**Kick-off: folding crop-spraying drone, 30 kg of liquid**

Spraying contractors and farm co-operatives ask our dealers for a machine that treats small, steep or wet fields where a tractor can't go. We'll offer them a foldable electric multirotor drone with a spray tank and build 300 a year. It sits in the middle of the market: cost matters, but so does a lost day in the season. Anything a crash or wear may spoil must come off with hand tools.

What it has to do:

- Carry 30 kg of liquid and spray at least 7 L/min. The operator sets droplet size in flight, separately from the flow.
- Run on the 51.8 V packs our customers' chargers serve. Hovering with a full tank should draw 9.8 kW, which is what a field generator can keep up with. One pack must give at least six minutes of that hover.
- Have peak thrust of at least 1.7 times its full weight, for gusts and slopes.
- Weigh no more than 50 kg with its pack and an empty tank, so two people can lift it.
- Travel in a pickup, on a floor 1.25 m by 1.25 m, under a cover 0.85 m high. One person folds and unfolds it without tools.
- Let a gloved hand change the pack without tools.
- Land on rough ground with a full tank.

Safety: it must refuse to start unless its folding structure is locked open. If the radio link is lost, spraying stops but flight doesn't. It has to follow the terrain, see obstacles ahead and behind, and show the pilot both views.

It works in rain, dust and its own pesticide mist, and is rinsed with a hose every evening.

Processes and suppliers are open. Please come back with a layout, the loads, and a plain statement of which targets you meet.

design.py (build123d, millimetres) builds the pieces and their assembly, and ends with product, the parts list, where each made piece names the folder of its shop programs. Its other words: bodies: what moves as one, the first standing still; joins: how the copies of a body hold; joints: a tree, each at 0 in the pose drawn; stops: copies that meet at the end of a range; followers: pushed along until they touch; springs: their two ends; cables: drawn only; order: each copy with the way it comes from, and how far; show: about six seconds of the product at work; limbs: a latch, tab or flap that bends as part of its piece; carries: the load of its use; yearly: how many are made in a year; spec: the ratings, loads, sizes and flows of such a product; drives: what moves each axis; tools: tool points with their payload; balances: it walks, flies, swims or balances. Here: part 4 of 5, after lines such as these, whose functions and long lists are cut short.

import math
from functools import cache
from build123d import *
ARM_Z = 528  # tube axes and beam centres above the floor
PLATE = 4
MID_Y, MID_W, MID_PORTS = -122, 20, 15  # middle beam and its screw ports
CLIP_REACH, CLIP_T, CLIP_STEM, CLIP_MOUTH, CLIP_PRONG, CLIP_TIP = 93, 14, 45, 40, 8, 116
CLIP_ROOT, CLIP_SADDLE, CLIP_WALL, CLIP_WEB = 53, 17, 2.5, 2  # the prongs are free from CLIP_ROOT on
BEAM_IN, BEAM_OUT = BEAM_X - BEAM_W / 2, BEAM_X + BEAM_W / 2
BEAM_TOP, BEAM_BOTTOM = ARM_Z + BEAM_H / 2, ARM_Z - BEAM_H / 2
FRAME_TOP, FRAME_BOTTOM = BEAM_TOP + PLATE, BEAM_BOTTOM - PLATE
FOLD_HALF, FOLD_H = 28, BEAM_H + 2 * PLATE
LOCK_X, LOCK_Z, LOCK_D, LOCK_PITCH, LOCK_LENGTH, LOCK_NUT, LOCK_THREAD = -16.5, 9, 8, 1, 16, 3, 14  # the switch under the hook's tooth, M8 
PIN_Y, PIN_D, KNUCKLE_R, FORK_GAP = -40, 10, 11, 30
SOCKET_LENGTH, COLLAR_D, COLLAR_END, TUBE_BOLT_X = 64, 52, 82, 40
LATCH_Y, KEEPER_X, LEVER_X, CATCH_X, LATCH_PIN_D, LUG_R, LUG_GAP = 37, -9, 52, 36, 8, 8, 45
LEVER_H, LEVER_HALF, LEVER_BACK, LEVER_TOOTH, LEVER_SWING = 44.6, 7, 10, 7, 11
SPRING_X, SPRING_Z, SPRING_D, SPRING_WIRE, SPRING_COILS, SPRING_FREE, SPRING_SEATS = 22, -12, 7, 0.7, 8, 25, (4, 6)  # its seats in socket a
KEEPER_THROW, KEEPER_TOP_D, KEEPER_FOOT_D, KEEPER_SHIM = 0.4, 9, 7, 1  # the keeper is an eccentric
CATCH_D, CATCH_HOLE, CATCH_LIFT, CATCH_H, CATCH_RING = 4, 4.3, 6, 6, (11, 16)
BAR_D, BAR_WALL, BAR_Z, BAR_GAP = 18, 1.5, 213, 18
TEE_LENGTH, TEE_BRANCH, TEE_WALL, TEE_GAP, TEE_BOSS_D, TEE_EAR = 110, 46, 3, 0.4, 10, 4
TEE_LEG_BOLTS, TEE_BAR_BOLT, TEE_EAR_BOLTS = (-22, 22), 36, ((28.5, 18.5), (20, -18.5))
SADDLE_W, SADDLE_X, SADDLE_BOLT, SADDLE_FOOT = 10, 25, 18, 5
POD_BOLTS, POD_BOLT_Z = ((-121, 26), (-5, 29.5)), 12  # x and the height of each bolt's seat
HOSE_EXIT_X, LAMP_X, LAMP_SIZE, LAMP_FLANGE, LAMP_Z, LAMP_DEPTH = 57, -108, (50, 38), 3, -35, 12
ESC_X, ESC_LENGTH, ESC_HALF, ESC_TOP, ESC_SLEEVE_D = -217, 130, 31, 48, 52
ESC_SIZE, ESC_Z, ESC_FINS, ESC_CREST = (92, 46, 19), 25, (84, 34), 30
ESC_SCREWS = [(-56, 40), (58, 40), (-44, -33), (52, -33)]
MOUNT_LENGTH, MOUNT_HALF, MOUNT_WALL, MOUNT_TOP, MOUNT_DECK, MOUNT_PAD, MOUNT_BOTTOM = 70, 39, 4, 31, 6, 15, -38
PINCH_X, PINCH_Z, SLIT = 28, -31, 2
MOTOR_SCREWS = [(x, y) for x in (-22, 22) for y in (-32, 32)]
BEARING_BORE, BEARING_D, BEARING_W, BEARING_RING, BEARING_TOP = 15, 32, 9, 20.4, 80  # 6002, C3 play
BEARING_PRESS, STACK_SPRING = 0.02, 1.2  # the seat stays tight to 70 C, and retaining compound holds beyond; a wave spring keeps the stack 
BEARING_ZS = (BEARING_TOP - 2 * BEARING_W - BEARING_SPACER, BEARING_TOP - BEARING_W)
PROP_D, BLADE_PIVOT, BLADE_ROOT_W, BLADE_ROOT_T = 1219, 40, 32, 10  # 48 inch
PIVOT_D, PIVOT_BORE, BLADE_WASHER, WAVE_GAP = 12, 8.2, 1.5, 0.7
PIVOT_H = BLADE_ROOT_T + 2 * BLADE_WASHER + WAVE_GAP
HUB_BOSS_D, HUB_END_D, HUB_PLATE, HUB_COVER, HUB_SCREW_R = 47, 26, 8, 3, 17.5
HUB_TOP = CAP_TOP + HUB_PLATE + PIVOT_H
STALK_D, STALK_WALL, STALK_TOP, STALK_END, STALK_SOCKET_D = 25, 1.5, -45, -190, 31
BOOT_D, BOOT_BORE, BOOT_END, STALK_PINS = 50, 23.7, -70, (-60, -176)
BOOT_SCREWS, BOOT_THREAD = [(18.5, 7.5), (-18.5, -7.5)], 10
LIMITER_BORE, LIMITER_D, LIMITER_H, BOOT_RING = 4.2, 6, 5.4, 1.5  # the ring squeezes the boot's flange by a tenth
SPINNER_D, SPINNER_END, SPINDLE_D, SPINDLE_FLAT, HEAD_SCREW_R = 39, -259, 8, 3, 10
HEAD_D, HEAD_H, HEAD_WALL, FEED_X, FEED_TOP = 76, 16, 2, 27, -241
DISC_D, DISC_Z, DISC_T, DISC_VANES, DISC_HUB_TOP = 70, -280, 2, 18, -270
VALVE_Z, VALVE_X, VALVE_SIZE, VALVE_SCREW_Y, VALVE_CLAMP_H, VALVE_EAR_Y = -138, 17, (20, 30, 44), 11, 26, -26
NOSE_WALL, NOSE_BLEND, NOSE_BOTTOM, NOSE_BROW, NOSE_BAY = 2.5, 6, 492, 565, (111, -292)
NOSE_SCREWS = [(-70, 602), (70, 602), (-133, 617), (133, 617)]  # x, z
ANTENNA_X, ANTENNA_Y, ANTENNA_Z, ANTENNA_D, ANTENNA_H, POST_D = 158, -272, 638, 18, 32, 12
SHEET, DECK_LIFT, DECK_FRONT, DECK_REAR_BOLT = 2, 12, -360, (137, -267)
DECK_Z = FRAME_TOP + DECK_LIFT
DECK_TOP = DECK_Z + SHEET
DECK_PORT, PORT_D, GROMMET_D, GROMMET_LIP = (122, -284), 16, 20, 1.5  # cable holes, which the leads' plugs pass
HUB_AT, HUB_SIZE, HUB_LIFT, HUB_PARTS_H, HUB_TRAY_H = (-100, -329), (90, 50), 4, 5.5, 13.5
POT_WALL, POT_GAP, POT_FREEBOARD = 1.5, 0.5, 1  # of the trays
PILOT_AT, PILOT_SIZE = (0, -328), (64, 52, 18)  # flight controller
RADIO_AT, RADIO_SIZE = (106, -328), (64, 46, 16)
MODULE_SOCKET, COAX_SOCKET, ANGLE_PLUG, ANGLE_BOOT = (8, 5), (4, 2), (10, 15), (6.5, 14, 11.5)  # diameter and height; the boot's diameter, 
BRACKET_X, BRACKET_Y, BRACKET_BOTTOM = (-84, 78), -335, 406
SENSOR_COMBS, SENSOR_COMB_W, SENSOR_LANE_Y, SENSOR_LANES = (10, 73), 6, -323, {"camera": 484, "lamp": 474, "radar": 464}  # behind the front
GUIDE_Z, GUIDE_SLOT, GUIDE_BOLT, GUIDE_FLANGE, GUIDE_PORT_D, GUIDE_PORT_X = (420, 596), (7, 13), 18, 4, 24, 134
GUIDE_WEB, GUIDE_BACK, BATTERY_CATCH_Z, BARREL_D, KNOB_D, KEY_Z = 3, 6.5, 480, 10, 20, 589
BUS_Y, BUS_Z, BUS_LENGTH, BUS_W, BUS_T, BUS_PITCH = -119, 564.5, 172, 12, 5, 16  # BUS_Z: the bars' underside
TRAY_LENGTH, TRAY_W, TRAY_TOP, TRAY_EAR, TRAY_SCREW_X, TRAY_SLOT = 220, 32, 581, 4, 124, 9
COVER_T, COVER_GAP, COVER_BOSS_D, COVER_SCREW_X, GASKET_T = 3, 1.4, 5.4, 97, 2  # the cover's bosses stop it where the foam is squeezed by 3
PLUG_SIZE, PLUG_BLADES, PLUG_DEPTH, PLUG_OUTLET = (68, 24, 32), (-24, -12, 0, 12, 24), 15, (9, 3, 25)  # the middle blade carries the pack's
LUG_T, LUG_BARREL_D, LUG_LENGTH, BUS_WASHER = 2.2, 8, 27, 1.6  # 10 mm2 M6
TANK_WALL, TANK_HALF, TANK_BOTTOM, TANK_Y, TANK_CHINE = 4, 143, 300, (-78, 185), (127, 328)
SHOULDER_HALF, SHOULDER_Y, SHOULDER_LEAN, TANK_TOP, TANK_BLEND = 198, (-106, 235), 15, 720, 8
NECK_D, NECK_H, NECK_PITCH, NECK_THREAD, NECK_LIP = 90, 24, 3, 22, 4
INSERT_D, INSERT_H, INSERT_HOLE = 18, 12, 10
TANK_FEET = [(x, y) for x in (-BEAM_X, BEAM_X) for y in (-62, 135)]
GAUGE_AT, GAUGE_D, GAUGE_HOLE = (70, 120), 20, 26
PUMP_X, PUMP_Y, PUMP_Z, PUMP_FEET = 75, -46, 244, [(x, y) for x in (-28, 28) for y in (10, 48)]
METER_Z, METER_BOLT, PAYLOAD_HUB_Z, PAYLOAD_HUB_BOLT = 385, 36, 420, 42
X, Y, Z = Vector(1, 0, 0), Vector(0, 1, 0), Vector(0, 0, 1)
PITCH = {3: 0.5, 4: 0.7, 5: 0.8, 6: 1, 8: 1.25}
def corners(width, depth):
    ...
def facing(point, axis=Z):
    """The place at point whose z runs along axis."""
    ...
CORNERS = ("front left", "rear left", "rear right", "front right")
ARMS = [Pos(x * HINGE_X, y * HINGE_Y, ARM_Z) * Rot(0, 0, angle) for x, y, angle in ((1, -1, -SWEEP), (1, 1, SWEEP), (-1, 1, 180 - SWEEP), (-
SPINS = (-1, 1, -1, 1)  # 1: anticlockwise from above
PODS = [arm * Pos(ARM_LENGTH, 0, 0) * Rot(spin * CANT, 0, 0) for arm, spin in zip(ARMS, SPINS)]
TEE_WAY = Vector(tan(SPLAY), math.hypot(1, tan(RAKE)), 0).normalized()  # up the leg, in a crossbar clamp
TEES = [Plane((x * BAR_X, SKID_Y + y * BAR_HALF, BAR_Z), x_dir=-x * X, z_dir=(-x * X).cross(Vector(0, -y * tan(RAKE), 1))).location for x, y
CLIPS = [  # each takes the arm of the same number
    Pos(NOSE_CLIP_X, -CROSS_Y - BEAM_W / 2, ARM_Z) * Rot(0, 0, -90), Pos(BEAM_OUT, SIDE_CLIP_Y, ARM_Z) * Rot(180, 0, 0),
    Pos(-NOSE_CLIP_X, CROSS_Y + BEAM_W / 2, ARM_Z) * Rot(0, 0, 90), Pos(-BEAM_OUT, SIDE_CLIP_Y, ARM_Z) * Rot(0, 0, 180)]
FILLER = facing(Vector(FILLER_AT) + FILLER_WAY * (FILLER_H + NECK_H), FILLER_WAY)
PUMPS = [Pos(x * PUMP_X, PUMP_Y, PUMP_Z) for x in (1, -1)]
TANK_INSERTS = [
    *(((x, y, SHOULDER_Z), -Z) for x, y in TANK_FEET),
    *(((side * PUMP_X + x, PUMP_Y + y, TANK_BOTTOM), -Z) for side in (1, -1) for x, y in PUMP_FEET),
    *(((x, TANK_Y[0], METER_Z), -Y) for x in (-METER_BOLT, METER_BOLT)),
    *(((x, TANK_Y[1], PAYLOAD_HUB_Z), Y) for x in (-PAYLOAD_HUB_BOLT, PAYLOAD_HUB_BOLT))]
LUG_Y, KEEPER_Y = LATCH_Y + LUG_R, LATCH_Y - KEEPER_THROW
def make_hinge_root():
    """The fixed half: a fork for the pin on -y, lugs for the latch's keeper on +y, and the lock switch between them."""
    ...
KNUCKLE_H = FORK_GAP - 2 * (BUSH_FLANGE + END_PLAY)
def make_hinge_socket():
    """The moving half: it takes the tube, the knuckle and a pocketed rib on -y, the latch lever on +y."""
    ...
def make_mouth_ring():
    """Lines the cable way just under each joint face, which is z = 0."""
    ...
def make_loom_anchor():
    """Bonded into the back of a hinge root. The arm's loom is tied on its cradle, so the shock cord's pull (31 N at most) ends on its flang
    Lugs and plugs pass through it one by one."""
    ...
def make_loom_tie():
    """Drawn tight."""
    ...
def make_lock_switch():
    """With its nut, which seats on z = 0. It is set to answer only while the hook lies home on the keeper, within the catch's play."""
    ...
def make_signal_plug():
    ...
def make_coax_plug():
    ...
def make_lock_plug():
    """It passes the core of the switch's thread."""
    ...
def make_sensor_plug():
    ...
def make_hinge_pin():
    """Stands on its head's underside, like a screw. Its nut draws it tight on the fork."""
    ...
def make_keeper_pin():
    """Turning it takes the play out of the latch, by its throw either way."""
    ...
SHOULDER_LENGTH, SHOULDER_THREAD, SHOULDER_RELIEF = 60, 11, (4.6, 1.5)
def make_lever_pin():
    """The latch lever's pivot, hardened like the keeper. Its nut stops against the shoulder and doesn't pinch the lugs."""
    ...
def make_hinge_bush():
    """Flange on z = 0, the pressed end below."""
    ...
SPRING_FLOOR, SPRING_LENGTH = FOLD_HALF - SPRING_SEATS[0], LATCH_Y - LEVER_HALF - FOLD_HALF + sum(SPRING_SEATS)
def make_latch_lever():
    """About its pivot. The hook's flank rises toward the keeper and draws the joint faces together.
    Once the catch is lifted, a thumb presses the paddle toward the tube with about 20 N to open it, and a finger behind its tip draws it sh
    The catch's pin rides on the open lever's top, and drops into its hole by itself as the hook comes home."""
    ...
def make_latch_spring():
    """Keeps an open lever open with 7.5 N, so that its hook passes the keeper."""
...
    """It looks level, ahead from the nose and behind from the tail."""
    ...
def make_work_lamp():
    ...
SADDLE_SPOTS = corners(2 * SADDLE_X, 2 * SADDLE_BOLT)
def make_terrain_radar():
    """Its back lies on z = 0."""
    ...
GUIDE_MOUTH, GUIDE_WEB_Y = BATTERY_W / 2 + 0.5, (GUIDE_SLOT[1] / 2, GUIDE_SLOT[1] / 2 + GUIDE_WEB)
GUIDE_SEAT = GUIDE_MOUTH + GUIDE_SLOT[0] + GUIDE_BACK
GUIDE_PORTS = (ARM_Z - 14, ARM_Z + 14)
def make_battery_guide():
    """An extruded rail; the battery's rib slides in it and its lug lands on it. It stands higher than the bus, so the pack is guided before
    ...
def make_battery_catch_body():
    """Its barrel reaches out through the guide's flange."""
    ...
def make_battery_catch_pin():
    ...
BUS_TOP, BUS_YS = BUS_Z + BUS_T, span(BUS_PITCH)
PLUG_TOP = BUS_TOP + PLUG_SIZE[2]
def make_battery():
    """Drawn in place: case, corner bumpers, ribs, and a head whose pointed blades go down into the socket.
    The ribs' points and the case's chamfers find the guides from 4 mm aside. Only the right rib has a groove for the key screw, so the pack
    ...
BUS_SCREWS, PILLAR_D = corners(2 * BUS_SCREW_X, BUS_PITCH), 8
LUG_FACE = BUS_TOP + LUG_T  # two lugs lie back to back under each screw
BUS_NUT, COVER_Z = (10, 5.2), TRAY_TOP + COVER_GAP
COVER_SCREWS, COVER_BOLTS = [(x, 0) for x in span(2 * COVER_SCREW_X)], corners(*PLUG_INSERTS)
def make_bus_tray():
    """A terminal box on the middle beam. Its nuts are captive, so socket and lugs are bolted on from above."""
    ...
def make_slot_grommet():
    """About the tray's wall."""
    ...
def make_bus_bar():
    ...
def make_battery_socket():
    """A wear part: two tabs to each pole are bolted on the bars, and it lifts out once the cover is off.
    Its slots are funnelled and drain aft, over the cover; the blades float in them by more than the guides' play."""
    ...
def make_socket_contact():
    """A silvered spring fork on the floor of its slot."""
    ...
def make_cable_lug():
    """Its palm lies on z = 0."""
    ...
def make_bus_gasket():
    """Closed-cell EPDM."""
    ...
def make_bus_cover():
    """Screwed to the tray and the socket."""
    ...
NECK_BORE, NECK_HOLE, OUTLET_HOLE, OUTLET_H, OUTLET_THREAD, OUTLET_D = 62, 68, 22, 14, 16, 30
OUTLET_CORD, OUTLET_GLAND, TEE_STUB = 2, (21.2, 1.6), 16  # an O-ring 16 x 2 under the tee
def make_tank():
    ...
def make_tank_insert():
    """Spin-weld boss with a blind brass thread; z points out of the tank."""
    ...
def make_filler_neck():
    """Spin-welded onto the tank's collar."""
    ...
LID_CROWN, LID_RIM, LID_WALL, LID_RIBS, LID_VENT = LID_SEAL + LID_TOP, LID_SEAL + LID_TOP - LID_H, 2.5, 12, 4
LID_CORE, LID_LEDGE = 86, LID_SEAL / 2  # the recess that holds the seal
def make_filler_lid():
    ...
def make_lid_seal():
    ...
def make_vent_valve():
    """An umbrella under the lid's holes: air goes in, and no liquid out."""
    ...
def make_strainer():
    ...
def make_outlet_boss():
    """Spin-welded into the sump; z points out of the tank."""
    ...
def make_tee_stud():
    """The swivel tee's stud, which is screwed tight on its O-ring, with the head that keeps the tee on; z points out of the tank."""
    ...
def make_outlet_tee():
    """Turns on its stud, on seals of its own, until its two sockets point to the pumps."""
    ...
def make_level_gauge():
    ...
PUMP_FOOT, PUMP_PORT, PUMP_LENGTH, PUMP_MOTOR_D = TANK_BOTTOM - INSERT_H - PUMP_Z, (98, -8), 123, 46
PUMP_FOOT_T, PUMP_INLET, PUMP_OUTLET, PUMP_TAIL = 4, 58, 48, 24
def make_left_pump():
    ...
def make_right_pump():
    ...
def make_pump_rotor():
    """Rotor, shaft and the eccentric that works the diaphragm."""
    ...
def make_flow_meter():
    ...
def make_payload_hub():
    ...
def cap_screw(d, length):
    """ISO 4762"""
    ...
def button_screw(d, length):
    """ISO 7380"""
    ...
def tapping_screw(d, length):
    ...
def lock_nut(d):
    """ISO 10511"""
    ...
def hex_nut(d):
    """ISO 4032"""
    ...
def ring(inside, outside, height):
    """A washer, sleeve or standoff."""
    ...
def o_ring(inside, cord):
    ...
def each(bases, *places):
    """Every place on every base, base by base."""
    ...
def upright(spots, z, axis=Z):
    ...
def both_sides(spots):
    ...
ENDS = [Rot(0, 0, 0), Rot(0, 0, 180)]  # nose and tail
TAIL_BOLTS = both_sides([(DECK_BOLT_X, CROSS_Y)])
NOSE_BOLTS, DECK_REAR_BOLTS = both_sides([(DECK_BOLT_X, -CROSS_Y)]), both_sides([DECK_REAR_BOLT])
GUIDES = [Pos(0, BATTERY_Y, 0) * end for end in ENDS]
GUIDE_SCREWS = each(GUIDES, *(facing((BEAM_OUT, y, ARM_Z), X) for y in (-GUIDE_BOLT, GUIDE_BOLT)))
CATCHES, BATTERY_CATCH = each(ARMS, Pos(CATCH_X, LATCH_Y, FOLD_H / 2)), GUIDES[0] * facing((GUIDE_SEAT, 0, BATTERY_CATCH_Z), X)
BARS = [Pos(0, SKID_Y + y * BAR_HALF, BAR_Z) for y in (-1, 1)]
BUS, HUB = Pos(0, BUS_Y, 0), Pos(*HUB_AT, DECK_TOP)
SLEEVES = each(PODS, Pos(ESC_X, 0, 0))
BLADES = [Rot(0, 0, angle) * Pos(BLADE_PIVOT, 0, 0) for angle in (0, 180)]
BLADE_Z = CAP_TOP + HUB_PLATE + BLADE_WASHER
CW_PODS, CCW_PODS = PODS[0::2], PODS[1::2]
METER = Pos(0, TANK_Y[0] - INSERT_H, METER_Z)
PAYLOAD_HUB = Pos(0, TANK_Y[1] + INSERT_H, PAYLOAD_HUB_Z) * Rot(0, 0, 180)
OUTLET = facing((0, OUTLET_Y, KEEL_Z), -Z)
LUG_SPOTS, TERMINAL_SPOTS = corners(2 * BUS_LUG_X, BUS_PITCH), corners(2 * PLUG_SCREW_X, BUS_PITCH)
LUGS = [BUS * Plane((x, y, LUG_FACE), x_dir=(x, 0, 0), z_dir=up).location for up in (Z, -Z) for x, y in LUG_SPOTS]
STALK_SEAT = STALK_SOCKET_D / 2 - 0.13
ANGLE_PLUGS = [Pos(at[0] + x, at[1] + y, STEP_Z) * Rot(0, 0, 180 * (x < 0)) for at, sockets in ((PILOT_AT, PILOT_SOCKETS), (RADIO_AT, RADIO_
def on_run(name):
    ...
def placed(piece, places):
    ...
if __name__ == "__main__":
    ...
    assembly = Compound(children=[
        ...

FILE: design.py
        *placed(cap_screw(4, 14), each(TEES, *upright(TEE_EAR_BOLTS, TEE_EAR))),  # Clamp screw
        *placed(lock_nut(4), each(TEES, *(facing(TEE_WAY * spot - Z * TEE_SEAT, -Z) for spot in TEE_LEG_BOLTS), *upright(TEE_EAR_BOLTS, -TEE_EAR, -Z), facing((TEE_BAR_BOLT, 0, -TEE_BAR_SEAT), -Z))),  # Clamp nut
        BARS[1] * Pos(0, 0, -BAR_D / 2) * make_terrain_radar(),  # Terrain radar-1
        *placed(make_radar_saddle(), each(BARS[1:], Pos(-SADDLE_X, 0, 0), Pos(SADDLE_X, 0, 0))),  # Radar saddle
        *placed(cap_screw(4, 12), each(BARS[1:], *upright(SADDLE_SPOTS, 0.5 - BAR_D / 2 + SADDLE_FOOT))),  # Saddle screw

        *placed(make_hinge_root(), ARMS),  # Hinge root
        *placed(make_hinge_socket(), ARMS),  # Hinge socket
        *placed(make_mouth_ring(), each(ARMS, facing((0, 0, 0), X), facing((0, 0, 0), -X))),  # Mouth ring
        *placed(make_loom_anchor(), ARMS),  # Loom anchor
        *placed(make_loom_tie(), ARMS),  # Loom tie
        *placed(make_lock_switch(), each(ARMS, facing((LOCK_X, FOLD_HALF, LOCK_Z), Y))),  # Lock switch
        *placed(make_signal_plug(), [on_run(corner) for corner in CORNERS]),  # Signal plug
        *placed(make_lock_plug(), [on_run(f"{corner} lock") for corner in CORNERS]),  # Lock plug
        *placed(make_coax_plug(), [on_run(f"{corner} coax") for corner in CORNERS[1:3]]),  # Coax plug
        *placed(make_hinge_bush(), each(ARMS, *(facing((0, PIN_Y, k * KNUCKLE_H / 2), k * Z) for k in (1, -1)))),  # Hinge bush
        *placed(make_hinge_pin(), each(ARMS, Pos(0, PIN_Y, FOLD_H / 2))),  # Hinge pin
        *placed(ring(8.4, 16, 1.6), each(ARMS, facing((0, PIN_Y, -FOLD_H / 2), -Z))),  # Hinge washer
        *placed(lock_nut(8), each(ARMS, facing((0, PIN_Y, -FOLD_H / 2 - 1.6), -Z))),  # Hinge nut
        *placed(make_latch_lever(), each(ARMS, Pos(LEVER_X, LATCH_Y, 0))),  # Latch lever
        *placed(make_latch_spring(), each(ARMS, facing((SPRING_X, SPRING_FLOOR, SPRING_Z), Y))),  # Latch spring
        *placed(make_lever_pin(), each(ARMS, Pos(LEVER_X, LATCH_Y, FOLD_H / 2))),  # Lever pin
        *placed(ring(8.4, 16, 1.6), each(ARMS, Pos(LEVER_X, LATCH_Y, FOLD_H / 2 - SHOULDER_LENGTH))),  # Lever washer
        *placed(lock_nut(6), each(ARMS, facing((LEVER_X, LATCH_Y, FOLD_H / 2 - SHOULDER_LENGTH), -Z))),  # Lever nut
        *placed(make_keeper_pin(), each(ARMS, Pos(KEEPER_X, KEEPER_Y, 0))),  # Keeper pin
        *placed(ring(KEEPER_FOOT_D, 13, KEEPER_SHIM), each(ARMS, Pos(KEEPER_X, KEEPER_Y, -LUG_GAP / 2))),  # Keeper shim
        *placed(ring(5.3, 10, 1), each(ARMS, facing((KEEPER_X, KEEPER_Y, -FOLD_H / 2), -Z))),  # Keeper washer
        *placed(lock_nut(5), each(ARMS, facing((KEEPER_X, KEEPER_Y, -FOLD_H / 2 - 1), -Z))),  # Keeper nut
        *placed(make_catch_body(), CATCHES),  # Catch body
        *placed(make_catch_pin(), CATCHES),  # Catch pin
        *placed(make_cw_tube(), CW_PODS),  # CW arm tube
        *placed(make_ccw_tube(), CCW_PODS),  # CCW arm tube
        *placed(button_screw(5, 8), each(ARMS, *(facing((TUBE_BOLT_X, 0, k * FOLD_H / 2), k * Z) for k in (1, -1)))),  # Tube bolt
        *placed(make_slot_liner(), SLEEVES),  # Slot liner

        *placed(make_motor_mount(), PODS),  # Motor mount
        *placed(cap_screw(5, 30), each(PODS, *(facing((x, MOUNT_PAD, PINCH_Z), Y) for x in (-PINCH_X, PINCH_X)))),  # Pinch screw
        *placed(make_left_pod_shell(), PODS),  # Left pod shell
        *placed(make_right_pod_shell(), PODS),  # Right pod shell
        *placed(cap_screw(4, 60), each(PODS, facing((POD_BOLTS[0][0], POD_BOLTS[0][1], POD_BOLT_Z), Y))),  # Neck bolt
        *placed(cap_screw(4, 65), each(PODS, facing((POD_BOLTS[1][0], POD_BOLTS[1][1], POD_BOLT_Z), Y))),  # Pod bolt
        *placed(lock_nut(4), each(PODS, *(facing((x, -seat, POD_BOLT_Z), -Y) for x, seat in POD_BOLTS))),  # Pod nut
        *placed(make_lamp_lens(), each(PODS[::3], Pos(LAMP_X, 0, LAMP_Z))),  # Green lens
        *placed(make_lamp_lens(), each(PODS[1:3], Pos(LAMP_X, 0, LAMP_Z))),  # Red lens
        *placed(make_lamp_board(), each(PODS, Pos(LAMP_X, 0, LAMP_Z + 2))),  # Lamp board
        *placed(make_left_sleeve(), SLEEVES),  # Left sleeve
        *placed(make_right_sleeve(), SLEEVES),  # Right sleeve
        *placed(tapping_screw(3.5, 16), each(SLEEVES, *(facing((x, ESC_SEAT, z), Y) for x, z in ESC_SCREWS))),  # Sleeve screw
        *placed(make_controller(), each(SLEEVES, Pos(0, 0, ESC_Z))),  # Motor controller
        *placed(make_rod_antenna(), each(SLEEVES[1:3], Pos(0, 0, -ESC_SLEEVE_D / 2 - 5))),  # Rod antenna

        *placed(make_motor_base(), PODS),  # Motor base
        *placed(cap_screw(5, 12), each(PODS, *upright(MOTOR_SCREWS, MOUNT_TOP - MOUNT_DECK, -Z))),  # Motor screw
        *placed(make_bearing_outer(), each(PODS, *(Pos(0, 0, z) for z in BEARING_ZS))),  # Bearing outer ring
        *placed(make_bearing_inner(), each(PODS, *(Pos(0, 0, z) for z in BEARING_ZS))),  # Bearing inner ring
        *placed(make_bearing_spacer(), each(PODS, Pos(0, 0, MOUNT_TOP + STACK_SPRING), Pos(0, 0, BEARING_ZS[0] + BEARING_W))),  # Bearing spacer
        *placed(ring(26.5, 31.5, STACK_SPRING), each(PODS, Pos(0, 0, MOUNT_TOP))),  # Stack spring
        *placed(make_inner_spacer(), each(PODS, Pos(0, 0, BEARING_ZS[0] + BEARING_W))),  # Inner spacer
        *placed(make_stator(), PODS),  # Stator
        *placed(make_magnet_ring(), PODS),  # Magnet ring
        *placed(make_rotor_cap(), PODS),  # Rotor cap
        *placed(make_rotor_skirt(), PODS),  # Rotor skirt
        *placed(make_rotor_shaft(), PODS),  # Rotor shaft
        *placed(ring(6.4, 18, 1.6), each(PODS, facing((0, 0, BEARING_ZS[0]), -Z))),  # Shaft washer
        *placed(cap_screw(6, 12), each(PODS, facing((0, 0, BEARING_ZS[0] - 1.6), -Z))),  # Shaft screw
        *placed(make_propeller_hub(), PODS),  # Propeller hub
        *placed(make_hub_cover(), each(PODS, Pos(0, 0, HUB_TOP))),  # Hub cover
        *placed(cap_screw(4, 35), each(PODS, *upright(HUB_SCREWS, HUB_TOP + HUB_COVER))),  # Hub screw
        *placed(make_cw_blade(), each(each(CW_PODS, *BLADES), Pos(0, 0, BLADE_Z + BLADE_ROOT_T / 2))),  # CW blade
        *placed(make_ccw_blade(), each(each(CCW_PODS, *BLADES), Pos(0, 0, BLADE_Z + BLADE_ROOT_T / 2))),  # CCW blade
        *placed(make_pivot_sleeve(), each(each(PODS, *BLADES), Pos(0, 0, HUB_TOP - PIVOT_H))),  # Pivot sleeve
        *placed(ring(PIVOT_D + 0.2, 24, BLADE_WASHER), each(each(PODS, *BLADES), Pos(0, 0, BLADE_Z - BLADE_WASHER), Pos(0, 0, BLADE_Z + BLADE_ROOT_T))),  # Blade washer
        *placed(ring(13, 24, WAVE_GAP), each(each(PODS, *BLADES), Pos(0, 0, HUB_TOP - WAVE_GAP))),  # Wave washer
        *placed(button_screw(8, 25), each(each(PODS, *BLADES), Pos(0, 0, HUB_TOP + HUB_COVER))),  # Blade bolt

        *placed(make_stalk_boot(), PODS),  # Stalk boot
        *placed(make_boot_sleeve(), each(PODS, *upright(BOOT_SCREWS, MOUNT_BOTTOM - LIMITER_H))),  # Boot sleeve
        *placed(make_boot_ring(), each(PODS, Pos(0, 0, MOUNT_BOTTOM - LIMITER_H - BOOT_RING))),  # Boot ring
        *placed(button_screw(4, 14), each(PODS, *upright(BOOT_SCREWS, MOUNT_BOTTOM - LIMITER_H - BOOT_RING, -Z))),  # Boot screw
        *placed(make_stalk(), PODS),  # Stalk
        *placed(cap_screw(3, 40), each(PODS, *(facing((0, STALK_SEAT, z), Y) for z in STALK_PINS))),  # Stalk bolt
        *placed(lock_nut(3), each(PODS, *(facing((0, -STALK_SEAT, z), -Y) for z in STALK_PINS))),  # Stalk nut
        *placed(make_stalk_cup(), PODS),  # Stalk cup
        *placed(cap_screw(3, 8), each(PODS, *upright(CUP_SCREWS, STALK_END))),  # Cup screw
        *placed(make_spinner_case(), PODS),  # Atomizer motor
        *placed(make_spinner_shaft(), PODS),  # Atomizer shaft
        *placed(make_spray_head(), PODS),  # Spray head
        *placed(button_screw(3, 8), each(PODS, *upright(HEAD_SCREWS, SPINNER_END - HEAD_WALL, -Z))),  # Head screw
        *placed(make_spray_disc(), PODS),  # Spray disc
        *placed(button_screw(3, 10), each(PODS, facing((0, 0, DISC_Z), -Z))),  # Disc screw
        *placed(make_valve_clamp(), each(PODS, Pos(0, 0, VALVE_Z))),  # Valve clamp
        *placed(cap_screw(4, 10), each(PODS, facing((-VALVE_EAR, VALVE_EAR_Y, VALVE_Z), -X))),  # Valve clamp screw
        *placed(make_valve(), each(PODS, Pos(0, 0, VALVE_Z))),  # Valve
        *placed(cap_screw(3, 25), each(PODS, *(facing((VALVE_X + VALVE_SIZE[0], y, VALVE_Z), X) for y in (-VALVE_SCREW_Y, VALVE_SCREW_Y)))),  # Valve screw
        *placed(make_lead_plug(), each(PODS, *(facing((a + b) / 2, b - a) for a, b in LEAD_RUNS))),  # Lead plug

        make_nose_cover(),  # Nose cover-1
        *placed(tapping_screw(2.9, 9.5), [facing((x, BULKHEADS[abs(x) > NOSE_BAY[0]] + SHEET, z), Y) for x, z in NOSE_SCREWS]),  # Nose screw
        make_deck(),  # Deck-1
        *placed(make_deck_spacer(), upright(NOSE_BOLTS + DECK_REAR_BOLTS, FRAME_TOP)),  # Deck spacer
        *placed(cap_screw(5, 80), upright(NOSE_BOLTS, DECK_TOP)),  # Deck bolt
        *placed(cap_screw(5, 25), upright(DECK_REAR_BOLTS, DECK_TOP)),  # Deck screw
        *placed(cap_screw(5, 70), upright(TAIL_BOLTS, FRAME_TOP)),  # Tail bolt
        *placed(lock_nut(5), upright(NOSE_BOLTS + TAIL_BOLTS, FRAME_BOTTOM - SHEET, -Z) + upright(DECK_REAR_BOLTS, BEAM_TOP, -Z)),  # Bracket nut
        *placed(grommet(PORT_D, GROMMET_D, SHEET), upright(both_sides([DECK_PORT]), DECK_Z)),  # Deck grommet
        *placed(grommet(PORT_D, GROMMET_D, PLATE), upright(both_sides([DECK_PORT]), FRAME_BOTTOM) + upright(both_sides([DECK_PORT]), BEAM_TOP)),  # Plate grommet
        HUB * make_hub_tray(),  # Hub tray-1
        HUB * Pos(0, 0, HUB_LIFT) * make_hub_board(),  # Hub board-1
        HUB * make_hub_potting(),  # Hub potting-1
        *placed(tapping_screw(2.9, 9.5), upright(HUB_SPOTS, DECK_Z, -Z)),  # Board screw
        Pos(*PILOT_AT, DECK_TOP) * make_pilot_pad(),  # Damping pad-1
        Pos(*PILOT_AT, PILOT_Z) * make_flight_controller(),  # Flight controller-1
        Pos(*RADIO_AT, DECK_TOP) * make_radio(),  # Radio-1
        *placed(make_angle_plug(), ANGLE_PLUGS),  # Angle plug
        *placed(button_screw(3, 6), upright(RADIO_SPOTS, DECK_Z, -Z)),  # Radio screw
        *placed(make_antenna_post(), upright(both_sides([(ANTENNA_X, ANTENNA_Y)]), DECK_TOP)),  # Antenna post
        *placed(button_screw(5, 10), upright(both_sides([(ANTENNA_X, ANTENNA_Y)]), DECK_Z, -Z)),  # Post screw
        *placed(make_stub_antenna(), upright(both_sides([(ANTENNA_X, ANTENNA_Y)]), ANTENNA_Z)),  # Stub antenna
        *placed(make_sensor_bracket(), ENDS),  # Sensor bracket
        *placed(make_port_bush(), [end * facing((x, BRACKET_Y, z), Y) for end, ports in zip(ENDS, (SENSOR_PORTS, SENSOR_PORTS[::2])) for x, z in ports]),  # Port bush
        *placed(make_sensor_comb(), [Pos(x, 0, 0) for x in SENSOR_COMBS]),  # Sensor comb
        *placed(make_sensor_plug(), [facing((sum(SENSOR_COMBS) / 2, SENSOR_LANE_Y, z), X) for z in SENSOR_LANES.values()]),  # Sensor plug
        *placed(make_obstacle_radar(), ENDS),  # Obstacle radar
        *placed(make_camera(), ENDS),  # Camera
        make_work_lamp(),  # Work lamp-1
        *placed(button_screw(3, 8), each(ENDS, *(facing((x, BRACKET_Y, z), Y) for x, z in RADAR_SPOTS + CAMERA_SPOTS)) + [facing((x, BRACKET_Y, z), Y) for x, z in WORK_LAMP_SPOTS]),  # Sensor screw

        make_battery(),  # Battery-1
        *placed(make_battery_guide(), GUIDES),  # Battery guide
        *placed(grommet(GUIDE_PORT_D - 4, GUIDE_PORT_D, GUIDE_WEB), each(GUIDES, *(facing((GUIDE_PORT_X, GUIDE_WEB_Y[0], z), Y) for z in GUIDE_PORTS))),  # Guide grommet
        *placed(button_screw(5, 35), GUIDE_SCREWS),  # Guide screw
        *placed(lock_nut(5), each(GUIDES, *(facing((BEAM_IN - GUIDE_FLANGE, y, ARM_Z), -X) for y in (-GUIDE_BOLT, GUIDE_BOLT)))),  # Guide nut
        GUIDES[1] * facing((GUIDE_SEAT, 0, KEY_Z), X) * cap_screw(5, 10),  # Key screw-1
        BATTERY_CATCH * make_battery_catch_body(),  # Battery catch body-1
        BATTERY_CATCH * make_battery_catch_pin(),  # Battery catch pin-1
        BUS * make_bus_tray(),  # Bus tray-1

        *placed(make_slot_grommet(), each([BUS], *(Pos(x, y, 0) for x, y in corners(TRAY_LENGTH - POT_WALL, BUS_PITCH)))),  # Slot grommet
        BUS * Pos(0, 0, COVER_Z - GASKET_T) * make_bus_gasket(),  # Bus gasket-1
        BUS * Pos(0, 0, COVER_Z) * make_bus_cover(),  # Bus cover-1
        *placed(tapping_screw(2.9, 13), each([BUS], *upright(COVER_SCREWS, COVER_Z + COVER_T))),  # Cover screw
        *placed(button_screw(3, 10), each([BUS], *upright(COVER_BOLTS, COVER_Z + COVER_T))),  # Cover bolt
        *placed(button_screw(4, 16), upright(both_sides([(TRAY_SCREW_X, MID_Y)]), BEAM_TOP + TRAY_EAR)),  # Tray screw
        *placed(make_bus_bar(), [BUS * Pos(0, y, BUS_Z) for y in BUS_YS]),  # Bus bar
        *placed(tapping_screw(3.5, 13), each([BUS], *upright(BUS_SCREWS, BUS_TOP))),  # Bus screw
        BUS * Pos(0, 0, BUS_TOP) * make_battery_socket(),  # Battery socket-1
        *placed(make_socket_contact(), [BUS * Pos(x, 0, PLUG_TOP - PLUG_DEPTH) for x in PLUG_BLADES]),  # Socket contact
        *placed(make_cable_lug(), LUGS),  # Cable lug
        *placed(ring(6.1, 11.8, BUS_WASHER), each([BUS], *upright(TERMINAL_SPOTS, BUS_TOP + LUG_T), *upright(LUG_SPOTS, LUG_FACE + LUG_T))),  # Bus washer
        *placed(button_screw(6, 16), each([BUS], *upright(TERMINAL_SPOTS, BUS_TOP + LUG_T + BUS_WASHER))),  # Terminal screw
        *placed(button_screw(6, 20), each([BUS], *upright(LUG_SPOTS, LUG_FACE + LUG_T + BUS_WASHER))),  # Lug screw
        *placed(hex_nut(6), each([BUS], *upright(TERMINAL_SPOTS + LUG_SPOTS, BUS_Z - BUS_NUT[1]))),  # Bus nut

        make_tank(),  # Tank-1
        *placed(make_tank_insert(), [facing(spot, way) for spot, way in TANK_INSERTS]),  # Tank insert
        *placed(cap_screw(5, 60), upright(TANK_FEET, BEAM_BOTTOM, -Z)),  # Tank bolt
        FILLER * make_filler_neck(),  # Filler neck-1
        FILLER * make_strainer(),  # Strainer-1
        FILLER * make_lid_seal(),  # Lid seal-1
        FILLER * make_filler_lid(),  # Filler lid-1
        FILLER * make_vent_valve(),  # Vent valve-1
        OUTLET * make_outlet_boss(),  # Outlet boss-1
        OUTLET * Pos(0, 0, OUTLET_H - OUTLET_GLAND[1] / 2) * o_ring(OUTLET_THREAD, OUTLET_CORD),  # Outlet seal-1
        OUTLET * Pos(0, 0, OUTLET_H) * make_tee_stud(),  # Tee stud-1
        OUTLET * Pos(0, 0, OUTLET_H) * make_outlet_tee(),  # Outlet tee-1
        Pos(*GAUGE_AT, TANK_TOP - TANK_WALL) * grommet(GAUGE_D - 1, GAUGE_HOLE, TANK_WALL),  # Gauge grommet-1
        Pos(*GAUGE_AT, TANK_TOP + GROMMET_LIP) * make_level_gauge(),  # Level gauge-1
        PUMPS[0] * make_left_pump(),  # Left pump-1
        PUMPS[1] * make_right_pump(),  # Right pump-1
        *placed(make_pump_rotor(), PUMPS),  # Pump rotor
        *placed(cap_screw(5, 12), each(PUMPS, *upright(PUMP_FEET, PUMP_FOOT - PUMP_FOOT_T, -Z))),  # Pump screw
        METER * make_flow_meter(),  # Flow meter-1
        PAYLOAD_HUB * make_payload_hub(),  # Payload hub-1
        *placed(cap_screw(5, 12), [case * facing((x, -3, 0), -Y) for case, bolt in ((METER, METER_BOLT), (PAYLOAD_HUB, PAYLOAD_HUB_BOLT)) for x in (-bolt, bolt)]),  # Case screw
    ])


# ================================================================ the product
BLACK_METAL, BLACK_PLASTIC, STEEL = "#1d1f22 anodised", "#1f2124 plastic", "stainless steel"
AL6061, AL6063, AL5052, AL7075 = "aluminium 6061-T6", "aluminium 6063-T6", "aluminium 5052-H32", "aluminium 7075-T6"


def thread(male, d, start, way, length, pitch=None):
    return {"male": male, "d": d, "pitch": pitch or PITCH[d], "from": list(Vector(start)), "to": list(Vector(start) + way * length)}


def made(folder, material, finish, *threads):
    return {"folder": folder, "material": material, "finish": finish, **({"threads": list(threads)} if threads else {})}


def bought(name, finish, grams, *threads, **more):
    return {"bought": name, "finish": finish, "grams": grams, **({"threads": list(threads)} if threads else {}), **more}


def socket_threads(sockets, step):
    return [thread(True, MODULE_SOCKET[0], (x, y, step), Z, MODULE_SOCKET[1], 1) for x, y in sockets]


def sensor_threads(spots):
    return [thread(False, 3, (x, SENSOR_FACE, z), -Y, 8) for x, z in spots]


PLUNGER = "self-returning index plunger M8 with pull ring and spring, 4 mm pin"  # it has no rest position, so it cannot be left drawn
LONG_PLUNGER = "long index plunger M8 with knob, return spring and rest position, 4 mm pin"
TEE = "swivel suction filter tee M16x1.5 with drain, push-in sockets for 14 x 10 hose"
SOCKET = "anti-spark blade socket 60 V 300 A, 600 A peak, with floating power and CAN contacts, four M6 terminals and two sealed outlets, fused 3 A and 10 A"
POTTING = "soft, re-enterable polyurethane potting compound, two-part"
ATOMIZER = "sealed brushless atomizer motor 52 V 40 W with driver, 12,000 rpm"
PUMP = "diaphragm pump 5 L/min with brushless motor 44-61 V 60 W and driver, IP67, push-in sockets for 14 and 12 mm hose"
MOTOR = "frameless brushless outrunner motor 120 x 20, 36 slots, 42 magnets, 52 V 6400 W peak output, 95 rpm/V"
pieces = {
    "Side beam": made("side_beam", AL6061, BLACK_METAL),
    "Right side beam": made("right_side_beam", AL6061, BLACK_METAL),
    "Crossbeam": made("crossbeam", AL6061, BLACK_METAL),
    "Middle beam": made("middle_beam", AL6063, BLACK_METAL),
    "Front top plate": made("front_top_plate", AL6061, BLACK_METAL),
    "Front bottom plate": made("front_bottom_plate", AL6061, BLACK_METAL),
    "Rear plate": made("rear_plate", AL6061, BLACK_METAL),
    "Crush sleeve": made("crush_sleeve", AL6061, "aluminium"),
    "Crush column": made("crush_column", AL6061, "aluminium"),
    "Loom comb": made("loom_comb", "PA12", BLACK_PLASTIC),
    "Arm clip": made("arm_clip", "acetal (POM)", BLACK_PLASTIC),
    "Leg socket": made("leg_socket", AL6061, BLACK_METAL),
    "Skid": made("skid", AL6061, BLACK_METAL),
    "Crossbar": made("crossbar", AL6061, BLACK_METAL),
    "Bar clamp A": made("bar_clamp_a", "PA6-GF30", BLACK_PLASTIC),
    "Bar clamp B": made("bar_clamp_b", "PA6-GF30", BLACK_PLASTIC),
    "Radar saddle": made("radar_saddle", "PA12", BLACK_PLASTIC),
    "Hinge root": made("hinge_root", AL6061, BLACK_METAL, thread(False, LOCK_D, (LOCK_X, FOLD_HALF, LOCK_Z), -Y, LOCK_THREAD, LOCK_PITCH)),
    "Hinge socket": made("hinge_socket", AL6061, BLACK_METAL),
    "Hinge bush": made("hinge_bush", "phosphor bronze", "bronze"),
    "Hinge pin": made("hinge_pin", "stainless steel 420", STEEL),
    "Keeper pin": made("keeper_pin", "stainless steel 420", STEEL),
    "Lever pin": made("lever_pin", "stainless steel 420", STEEL, thread(True, 6, (0, 0, -SHOULDER_LENGTH - SHOULDER_RELIEF[1]), -Z, SHOULDER_THREAD - SHOULDER_RELIEF[1])),
    "Latch lever": made("latch_lever", AL7075, "#34373b anodised"),
    "Motor mount": made("motor_mount", AL6061, BLACK_METAL),
    "Left pod shell": made("left_pod_shell", "ASA", "#8b8e90 plastic"),
    "Right pod shell": made("right_pod_shell", "ASA", "#8b8e90 plastic"),
    "Green lens": made("lamp_lens", "PC", "#35d45a plastic"),
    "Red lens": made("lamp_lens", "PC", "#e82030 plastic"),
    "Lamp board": made("lamp_board", "FR4", "white plastic"),
    "Left sleeve": made("left_sleeve", "PA6-GF30", "#2c2f33 plastic"),
    "Right sleeve": made("right_sleeve", "PA6-GF30", "#2c2f33 plastic"),
    "Motor base": made("motor_base", AL6061, BLACK_METAL),
    "Bearing spacer": made("bearing_spacer", AL6061, "aluminium"),
    "Inner spacer": made("inner_spacer", AL6061, "aluminium"),
    "Rotor cap": made("rotor_cap", AL6061, BLACK_METAL),
    "Rotor skirt": made("rotor_skirt", AL6061, BLACK_METAL),
    "Rotor shaft": made("rotor_shaft", "stainless steel 303", STEEL),
    "Propeller hub": made("propeller_hub", AL7075, BLACK_METAL),
    "Pivot sleeve": made("pivot_sleeve", "stainless steel 303", STEEL),
    "Hub cover": made("hub_cover", AL7075, BLACK_METAL),
    "Stalk boot": made("stalk_boot", "TPU", BLACK_PLASTIC),
    "Boot sleeve": made("boot_sleeve", AL6061, "aluminium"),
    "Boot ring": made("boot_ring", "stainless steel 304", STEEL),
    "Stalk": made("stalk", AL6061, BLACK_METAL),
    "Stalk cup": made("stalk_cup", "PA6-GF30", BLACK_PLASTIC),
    "Spray head": made("spray_head", "PP", "#4a4d4e plastic"),
    "Spray disc": made("spray_disc", "acetal (POM)", "#333638 plastic"),
    "Valve clamp": made("valve_clamp", AL6063, BLACK_METAL),
    "Nose cover": made("nose_cover", "ASA", "#f4f6f8 plastic"),
    "Deck": made("deck", AL5052, BLACK_METAL),
    "Deck spacer": made("deck_spacer", AL6061, "aluminium"),
    "Antenna post": made("antenna_post", AL6061, BLACK_METAL),
    "Hub board": made("hub_board", "FR4", "green plastic"),
    "Damping pad": made("damping_pad", "foam", "dark grey plastic"),
    "Sensor bracket": made("sensor_bracket", AL5052, BLACK_METAL),
    "Battery guide": made("battery_guide", AL6063, BLACK_METAL),
    "Bus tray": made("bus_tray", "PA12", BLACK_PLASTIC),
    "Bus bar": made("bus_bar", "copper", "tin"),
    "Bus cover": made("bus_cover", "PA12", BLACK_PLASTIC),
    "Tank": made("tank", "HDPE", "#eceee4 plastic"),
    "Filler neck": made("filler_neck", "HDPE", "#eceee4 plastic", thread(True, NECK_D, (0, 0, -NECK_LIP), -Z, NECK_THREAD - NECK_LIP, NECK_PITCH)),
    "Filler lid": made("filler_lid", "PP", BLACK_PLASTIC, thread(False, NECK_D, (0, 0, LID_RIM), Z, LID_LEDGE - LID_RIM, NECK_PITCH)),
    "Lid seal": made("lid_seal", "rubber FKM", "black rubber"),
    "Outlet boss": made("outlet_boss", "HDPE", "#eceee4 plastic"),
    "Latch spring": made("latch_spring", "stainless steel 304", STEEL),
    "Mouth ring": made("mouth_ring", "ASA", BLACK_PLASTIC),
    "Loom anchor": made("loom_anchor", "PA12", BLACK_PLASTIC),
    "Slot liner": made("slot_liner", "PA12", BLACK_PLASTIC),
    "Hub tray": made("hub_tray", "PA12", BLACK_PLASTIC),
    "Sensor comb": made("sensor_comb", "PA12", BLACK_PLASTIC),
    "Bus gasket": made("bus_gasket", "foam", "black rubber"),

    "CW arm tube": bought("carbon fibre tube 45 x 41 x 657, jig-drilled for a clockwise motor", "#26282b plastic", 270, material="carbon fibre"),
    "CCW arm tube": bought("carbon fibre tube 45 x 41 x 657, jig-drilled for an anticlockwise motor", "#26282b plastic", 270, material="carbon fibre"),
    "CW blade": bought("carbon-nylon folding propeller blade 48 x 16 inch, clockwise", "#26282b plastic", 200, material="carbon fibre"),
    "CCW blade": bought("carbon-nylon folding propeller blade 48 x 16 inch, anticlockwise", "#26282b plastic", 200, material="carbon fibre"),
    "Stator": bought(MOTOR, "copper", 880),
    "Magnet ring": bought(MOTOR, "#7d7a7c steel", 350),
    "Motor controller": bought("potted field-oriented motor controller 14S 52 V 120 A, 200 A peak, PWM and CAN inputs, with a fused 52 V atomizer output and 12 V lamp and valve outputs", "#2c2f33 paint", 190),
    "Catch body": bought(PLUNGER, "blackened steel", 6, thread(True, 8, (0, 0, 0), -Z, 6)),
    "Catch pin": bought(PLUNGER, "blackened steel", 4),
    "Battery catch body": bought(LONG_PLUNGER, "blackened steel", 26, thread(True, 8, (0, 0, 0), -Z, 6)),
    "Battery catch pin": bought(LONG_PLUNGER, "blackened steel", 12),
    "Loom tie": bought("black nylon cable tie 4.8 x 120, 220 N", BLACK_PLASTIC, 0.6, material="PA6", flexible=True),
    "Lock switch": bought("two-wire inductive proximity switch M8x1 x 16 with nut, 12 V, 1.5 mm on aluminium, normally open, IP67, with tail", STEEL, 9,
                          thread(True, LOCK_D, (0, 0, 0), -Z, LOCK_LENGTH - LOCK_NUT, LOCK_PITCH)),
    "Signal plug": bought("sealed keyed locking in-line connector pair, 4 poles, IP67", BLACK_PLASTIC, 5),
    "Sensor plug": bought("sealed keyed locking in-line connector pair, 4 poles, IP67", BLACK_PLASTIC, 5),
    "Lock plug": bought("sealed keyed locking in-line connector pair, 2 poles, IP67", BLACK_PLASTIC, 2),
    "Coax plug": bought("sealed in-line MMCX connector pair, IP67", BLACK_PLASTIC, 4),
    "Angle plug": bought("low right-angle keyed M8 connector with screw collar, up to 12 poles, IP67", BLACK_PLASTIC, 4, thread(False, MODULE_SOCKET[0], (0, 0, 0), Z, MODULE_SOCKET[1] + 0.5, 1)),
    "Lead plug": bought("sealed keyed in-line connector pair, 3 poles, IP67", BLACK_PLASTIC, 2),
    "Atomizer motor": bought(ATOMIZER, "#3a3d40 paint", 140, *(thread(False, 3, (x, y, CUP_BOTTOM), -Z, 5) for x, y in CUP_SCREWS),
                             *(thread(False, 3, (x, y, SPINNER_END), Z, 8) for x, y in HEAD_SCREWS)),
    "Atomizer shaft": bought(ATOMIZER, STEEL, 50, thread(False, 3, (0, 0, SPINDLE_END), Z, 8)),
    "Valve": bought("anti-drip solenoid valve 12 V 3 W, normally shut, push-in sockets for 8 x 5.5 hose", "#33363a plastic", 55),
    "Rod antenna": bought("2.4 GHz rod antenna", BLACK_PLASTIC, 10),
    "Stub antenna": bought("helical GNSS antenna with hollow M6 stud, coax tail and MMCX plug", "#4a4f55 plastic", 15, thread(True, 6, (0, 0, 0), -Z, ANTENNA_STUD)),
    "Flight controller": bought("flight controller 12 V 5 W, IP67 with sealed M8 sockets: two supply inputs, two CAN buses, four PWM outputs, four switch inputs, two inertial sensors and barometer",
                                "#2c2f33 paint", 90, *socket_threads(PILOT_SOCKETS, STEP_Z - PILOT_Z)),
    "Radio": bought("RTK receiver and 2.4 GHz data and video link 12 V 6 W, with two 720p camera inputs and H.264 encoder, IP67 with sealed M8 and MMCX sockets", "#2c2f33 paint", 70,
                    *socket_threads(RADIO_SOCKETS, STEP_Z - DECK_TOP), *(thread(False, 3, (x - RADIO_AT[0], y - RADIO_AT[1], 0), Z, 6) for x, y in RADIO_SPOTS)),
    "Obstacle radar": bought("77 GHz obstacle radar 12 V 2.5 W, 40 m, IP67", "#2e3136 plastic", 100, *sensor_threads(RADAR_SPOTS)),
    "Terrain radar": bought("24 GHz terrain radar 12 V 1.5 W, IP67", BLACK_PLASTIC, 95, *(thread(False, 4, (x, y, 0), -Z, 9) for x, y in SADDLE_SPOTS)),
    "Camera": bought("720p camera 12 V 1 W, IP67", BLACK_PLASTIC, 20, *sensor_threads(CAMERA_SPOTS)),
    "Work lamp": bought("LED work lamp 12 V 3 W, IP67", "#33362f paint", 45, *sensor_threads(WORK_LAMP_SPOTS)),
    "Deck grommet": bought("rubber grommet 16 x 20 x 2", "black rubber", 1, material="rubber"),
    "Plate grommet": bought("rubber grommet 16 x 20 x 4", "black rubber", 1, material="rubber"),
    "Beam grommet": bought("rubber sleeve grommet 14 x 18 x 20", "black rubber", 3, material="rubber"),
    "Guide grommet": bought("rubber grommet 20 x 24 x 3", "black rubber", 1, material="rubber"),
    "Slot grommet": bought("slit EPDM slot grommet for two 6.5 mm leads, 9 x 1.5 wall", "black rubber", 0.6, material="rubber EPDM"),
    "Port bush": bought("nylon cable bush 9.5 x 12 x 2", BLACK_PLASTIC, 0.2, material="PA6"),
    "Vent valve": bought("FKM umbrella valve 16 mm, for a 4 mm hole", "black rubber", 0.5, material="rubber FKM"),
    "Outlet seal": {"bought": "ORING 16x2", "material": "rubber FKM"},
    "Gauge grommet": bought("FKM tank grommet 19 x 26 x 4", "black rubber", 3, material="rubber FKM"),
    "Battery": bought("lithium battery pack 14S 51.8 V 30 Ah with protection, thermistor, fuse, power switch and a CAN fuel gauge", "#6f726c paint", 11000),
    "Battery socket": bought(SOCKET, BLACK_PLASTIC, 100, *(thread(False, 3, (x, y, TRAY_TOP - BUS_TOP), -Z, 8) for x, y in COVER_BOLTS)),
    "Socket contact": bought(SOCKET, "silver", 1.5, material="copper", flexible=True),
    "Cable lug": bought("copper cable lug 10 mm2 M6", "tin", 5, material="copper"),
    "Bus washer": bought("DIN 127 spring washer M6", STEEL, 0.8),
    "Hub potting": bought(POTTING, "dark grey plastic", 45, material="polyurethane"),
    "Tank insert": bought("spin-weld boss M5, blind", "#eceee4 plastic", 5, thread(False, 5, (0, 0, INSERT_H), -Z, INSERT_H), material="HDPE"),
    "Strainer": bought("filler strainer basket 62 mm", "white plastic", 20, material="PP"),
    "Tee stud": bought(TEE, BLACK_PLASTIC, 18, thread(True, OUTLET_THREAD, (0, 0, 0), -Z, TEE_STUB, 1.5), material="PP"),
    "Outlet tee": bought(TEE, BLACK_PLASTIC, 18, material="PP"),
    "Level gauge": bought("float level gauge 400 mm, 12 V", BLACK_PLASTIC, 80),
    "Left pump": bought(PUMP, "#2b2a29 plastic", 300),
    "Right pump": bought(PUMP, "#2b2a29 plastic", 300),
    "Pump rotor": bought(PUMP, STEEL, 90),
    "Flow meter": bought("two-channel electromagnetic flow meter 12 V, with push-in sockets for two 12 mm and four 8 mm hoses", BLACK_PLASTIC, 120),
    "Payload hub": bought("potted payload hub 52 V 10 A with fused pump and 12 V outputs, nine sealed sockets", BLACK_PLASTIC, 90),
    "Shaft washer": bought("DIN 9021 large washer M6", STEEL, 3),
    "Blade washer": bought("plastic thrust washer 12 x 24 x 1.5", "dark grey plastic", 0.7, material="PA6"),
    "Wave washer": bought("stainless wave spring washer 13 x 24, strip 0.4, 1.0 free, 200 N at 0.7", STEEL, 1),  # drawn at its fitted height; it brakes the blade with 0.7 N m
    "Stack spring": bought("stainless bearing wave spring 26.5 x 31.5, strip 0.4, 2.5 free, 100 N at 1.2", STEEL, 1),  # drawn at its fitted height
    "Keeper shim": bought("DIN 988 shim ring 7 x 13 x 1, hardened stainless", STEEL, 0.7, material="stainless steel 420"),
    "Frame dowel": bought("ISO 8752 slotted spring pin 6 x 60, stainless", STEEL, 8, material="stainless steel 420"),
    "Bearing outer ring": {"bought": "BEARING 6002"},
    "Bearing inner ring": {"bought": "BEARING 6002"},
}
STAINLESS = {
    "ISO4762 M3x8": ["Cup screw"], "ISO4762 M3x25": ["Valve screw"], "ISO4762 M3x40": ["Stalk bolt"],
    "ISO4762 M4x10": ["Valve clamp screw"], "ISO4762 M4x12": ["Saddle screw"], "ISO4762 M4x14": ["Clamp screw"], "ISO4762 M4x35": ["Crossbar bolt", "Hub screw"],
    "ISO4762 M4x45": ["Clamp bolt"], "ISO4762 M4x60": ["Neck bolt"], "ISO4762 M4x65": ["Pod bolt"],
    "ISO4762 M5x10": ["Key screw"], "ISO4762 M5x12": ["Motor screw", "Pump screw", "Case screw"], "ISO4762 M5x25": ["Deck screw"], "ISO4762 M5x30": ["Pinch screw"], "ISO4762 M5x45": ["Skid bolt"],
    "ISO4762 M5x60": ["Tank bolt"], "ISO4762 M5x65": ["Frame bolt"], "ISO4762 M5x70": ["Leg bolt", "Tail bolt"],
    "ISO4762 M5x80": ["Deck bolt"], "ISO4762 M6x12": ["Shaft screw"], "ISO4032 M6": ["Bus nut"],
    "ISO7380 M3x6": ["Radio screw"], "ISO7380 M3x8": ["Head screw", "Sensor screw"], "ISO7380 M3x10": ["Disc screw", "Cover bolt"],
    "ISO7380 M4x14": ["Boot screw"], "ISO7380 M4x16": ["Tray screw"], "ISO7380 M5x8": ["Tube bolt"],
    "ISO7380 M5x10": ["Post screw"], "ISO7380 M5x30": ["Middle beam screw"], "ISO7380 M5x35": ["Clip screw", "Guide screw"],
    "ISO7380 M6x16": ["Terminal screw"], "ISO7380 M6x20": ["Lug screw"], "ISO7380 M8x25": ["Blade bolt"],
    "TAPPING 2.9x9.5": ["Nose screw", "Board screw"], "TAPPING 2.9x13": ["Cover screw"], "TAPPING 3.5x13": ["Bus screw"], "TAPPING 3.5x16": ["Sleeve screw"],
    "ISO10511 M3": ["Stalk nut"], "ISO10511 M4": ["Clamp nut", "Pod nut"], "ISO10511 M6": ["Lever nut"], "ISO10511 M8": ["Hinge nut"],
    "ISO10511 M5": ["Frame nut", "Clip nut", "Skid nut", "Bracket nut", "Guide nut", "Keeper nut"],
    "ISO7089 M5": ["Clip washer", "Keeper washer"], "ISO7089 M8": ["Hinge washer", "Lever washer"],
}
pieces.update({name: {"bought": size, "finish": STEEL} for size, names in STAINLESS.items() for name in names})


def copies(name, count=1, lot=0):
    """The names in one lot of a piece's copies, count to the lot."""
    return [f"{name}-{lot * count + k + 1}" for k in range(count)]


def spot(place, *point):
    return list((place * Pos(*point)).position)


def way(place, direction):
    return list((place * Pos(direction)).position - place.position)


def put(names, direction=None, travel=0, place=Location()):
    step = {"put": [names] if isinstance(names, str) else names}
    return step if direction is None else {**step, "from": way(place, direction), "travel": travel}


def group(name, *steps):
    return {"group": name, "steps": list(steps)}


def fold_angle(k):
    """How far arm k turns until its tube lies in its clip."""
    clip = (ARMS[k].inverse() * CLIPS[k] * Pos(CLIP_REACH, 0, 0)).position - Y * PIN_Y
    return round(math.degrees(math.asin(-PIN_Y / clip.length) - math.atan2(clip.Y, clip.X)), 2)


BLADE_SWING = round(180 - math.degrees(math.asin((HUB_BOSS_D + BLADE_ROOT_W) / 2 / BLADE_PIVOT)), 1)
MAKE_WAY = 110  # the next arm is turned this far before an arm folds onto its side
STOWED, BLADE_BACK = 84, 90  # each hub stops across its arm, so that the blades lie back along it and clear the tank


def unlocked(k):
    """Arm k with its blades laid back and its latch open."""
    corner = CORNERS[k]
    return {f"{corner} rotor": SPINS[k] * STOWED, f"{corner} outer blade pivot": BLADE_BACK, f"{corner} inner blade pivot": -BLADE_BACK, f"{corner} catch": CATCH_LIFT,
            f"{corner} latch": LEVER_SWING}


PRONG_Z, PRONG_SWING = (CLIP_SADDLE + CLIP_STEM) / 4 + 2, 3  # a clip's prong bends about its root
bodies, joins, joints, stops, drives, springs, limbs, followers = {"frame": []}, [], [], [], [], [], [], []
root_order, arm_order, propeller_order = [], [], []
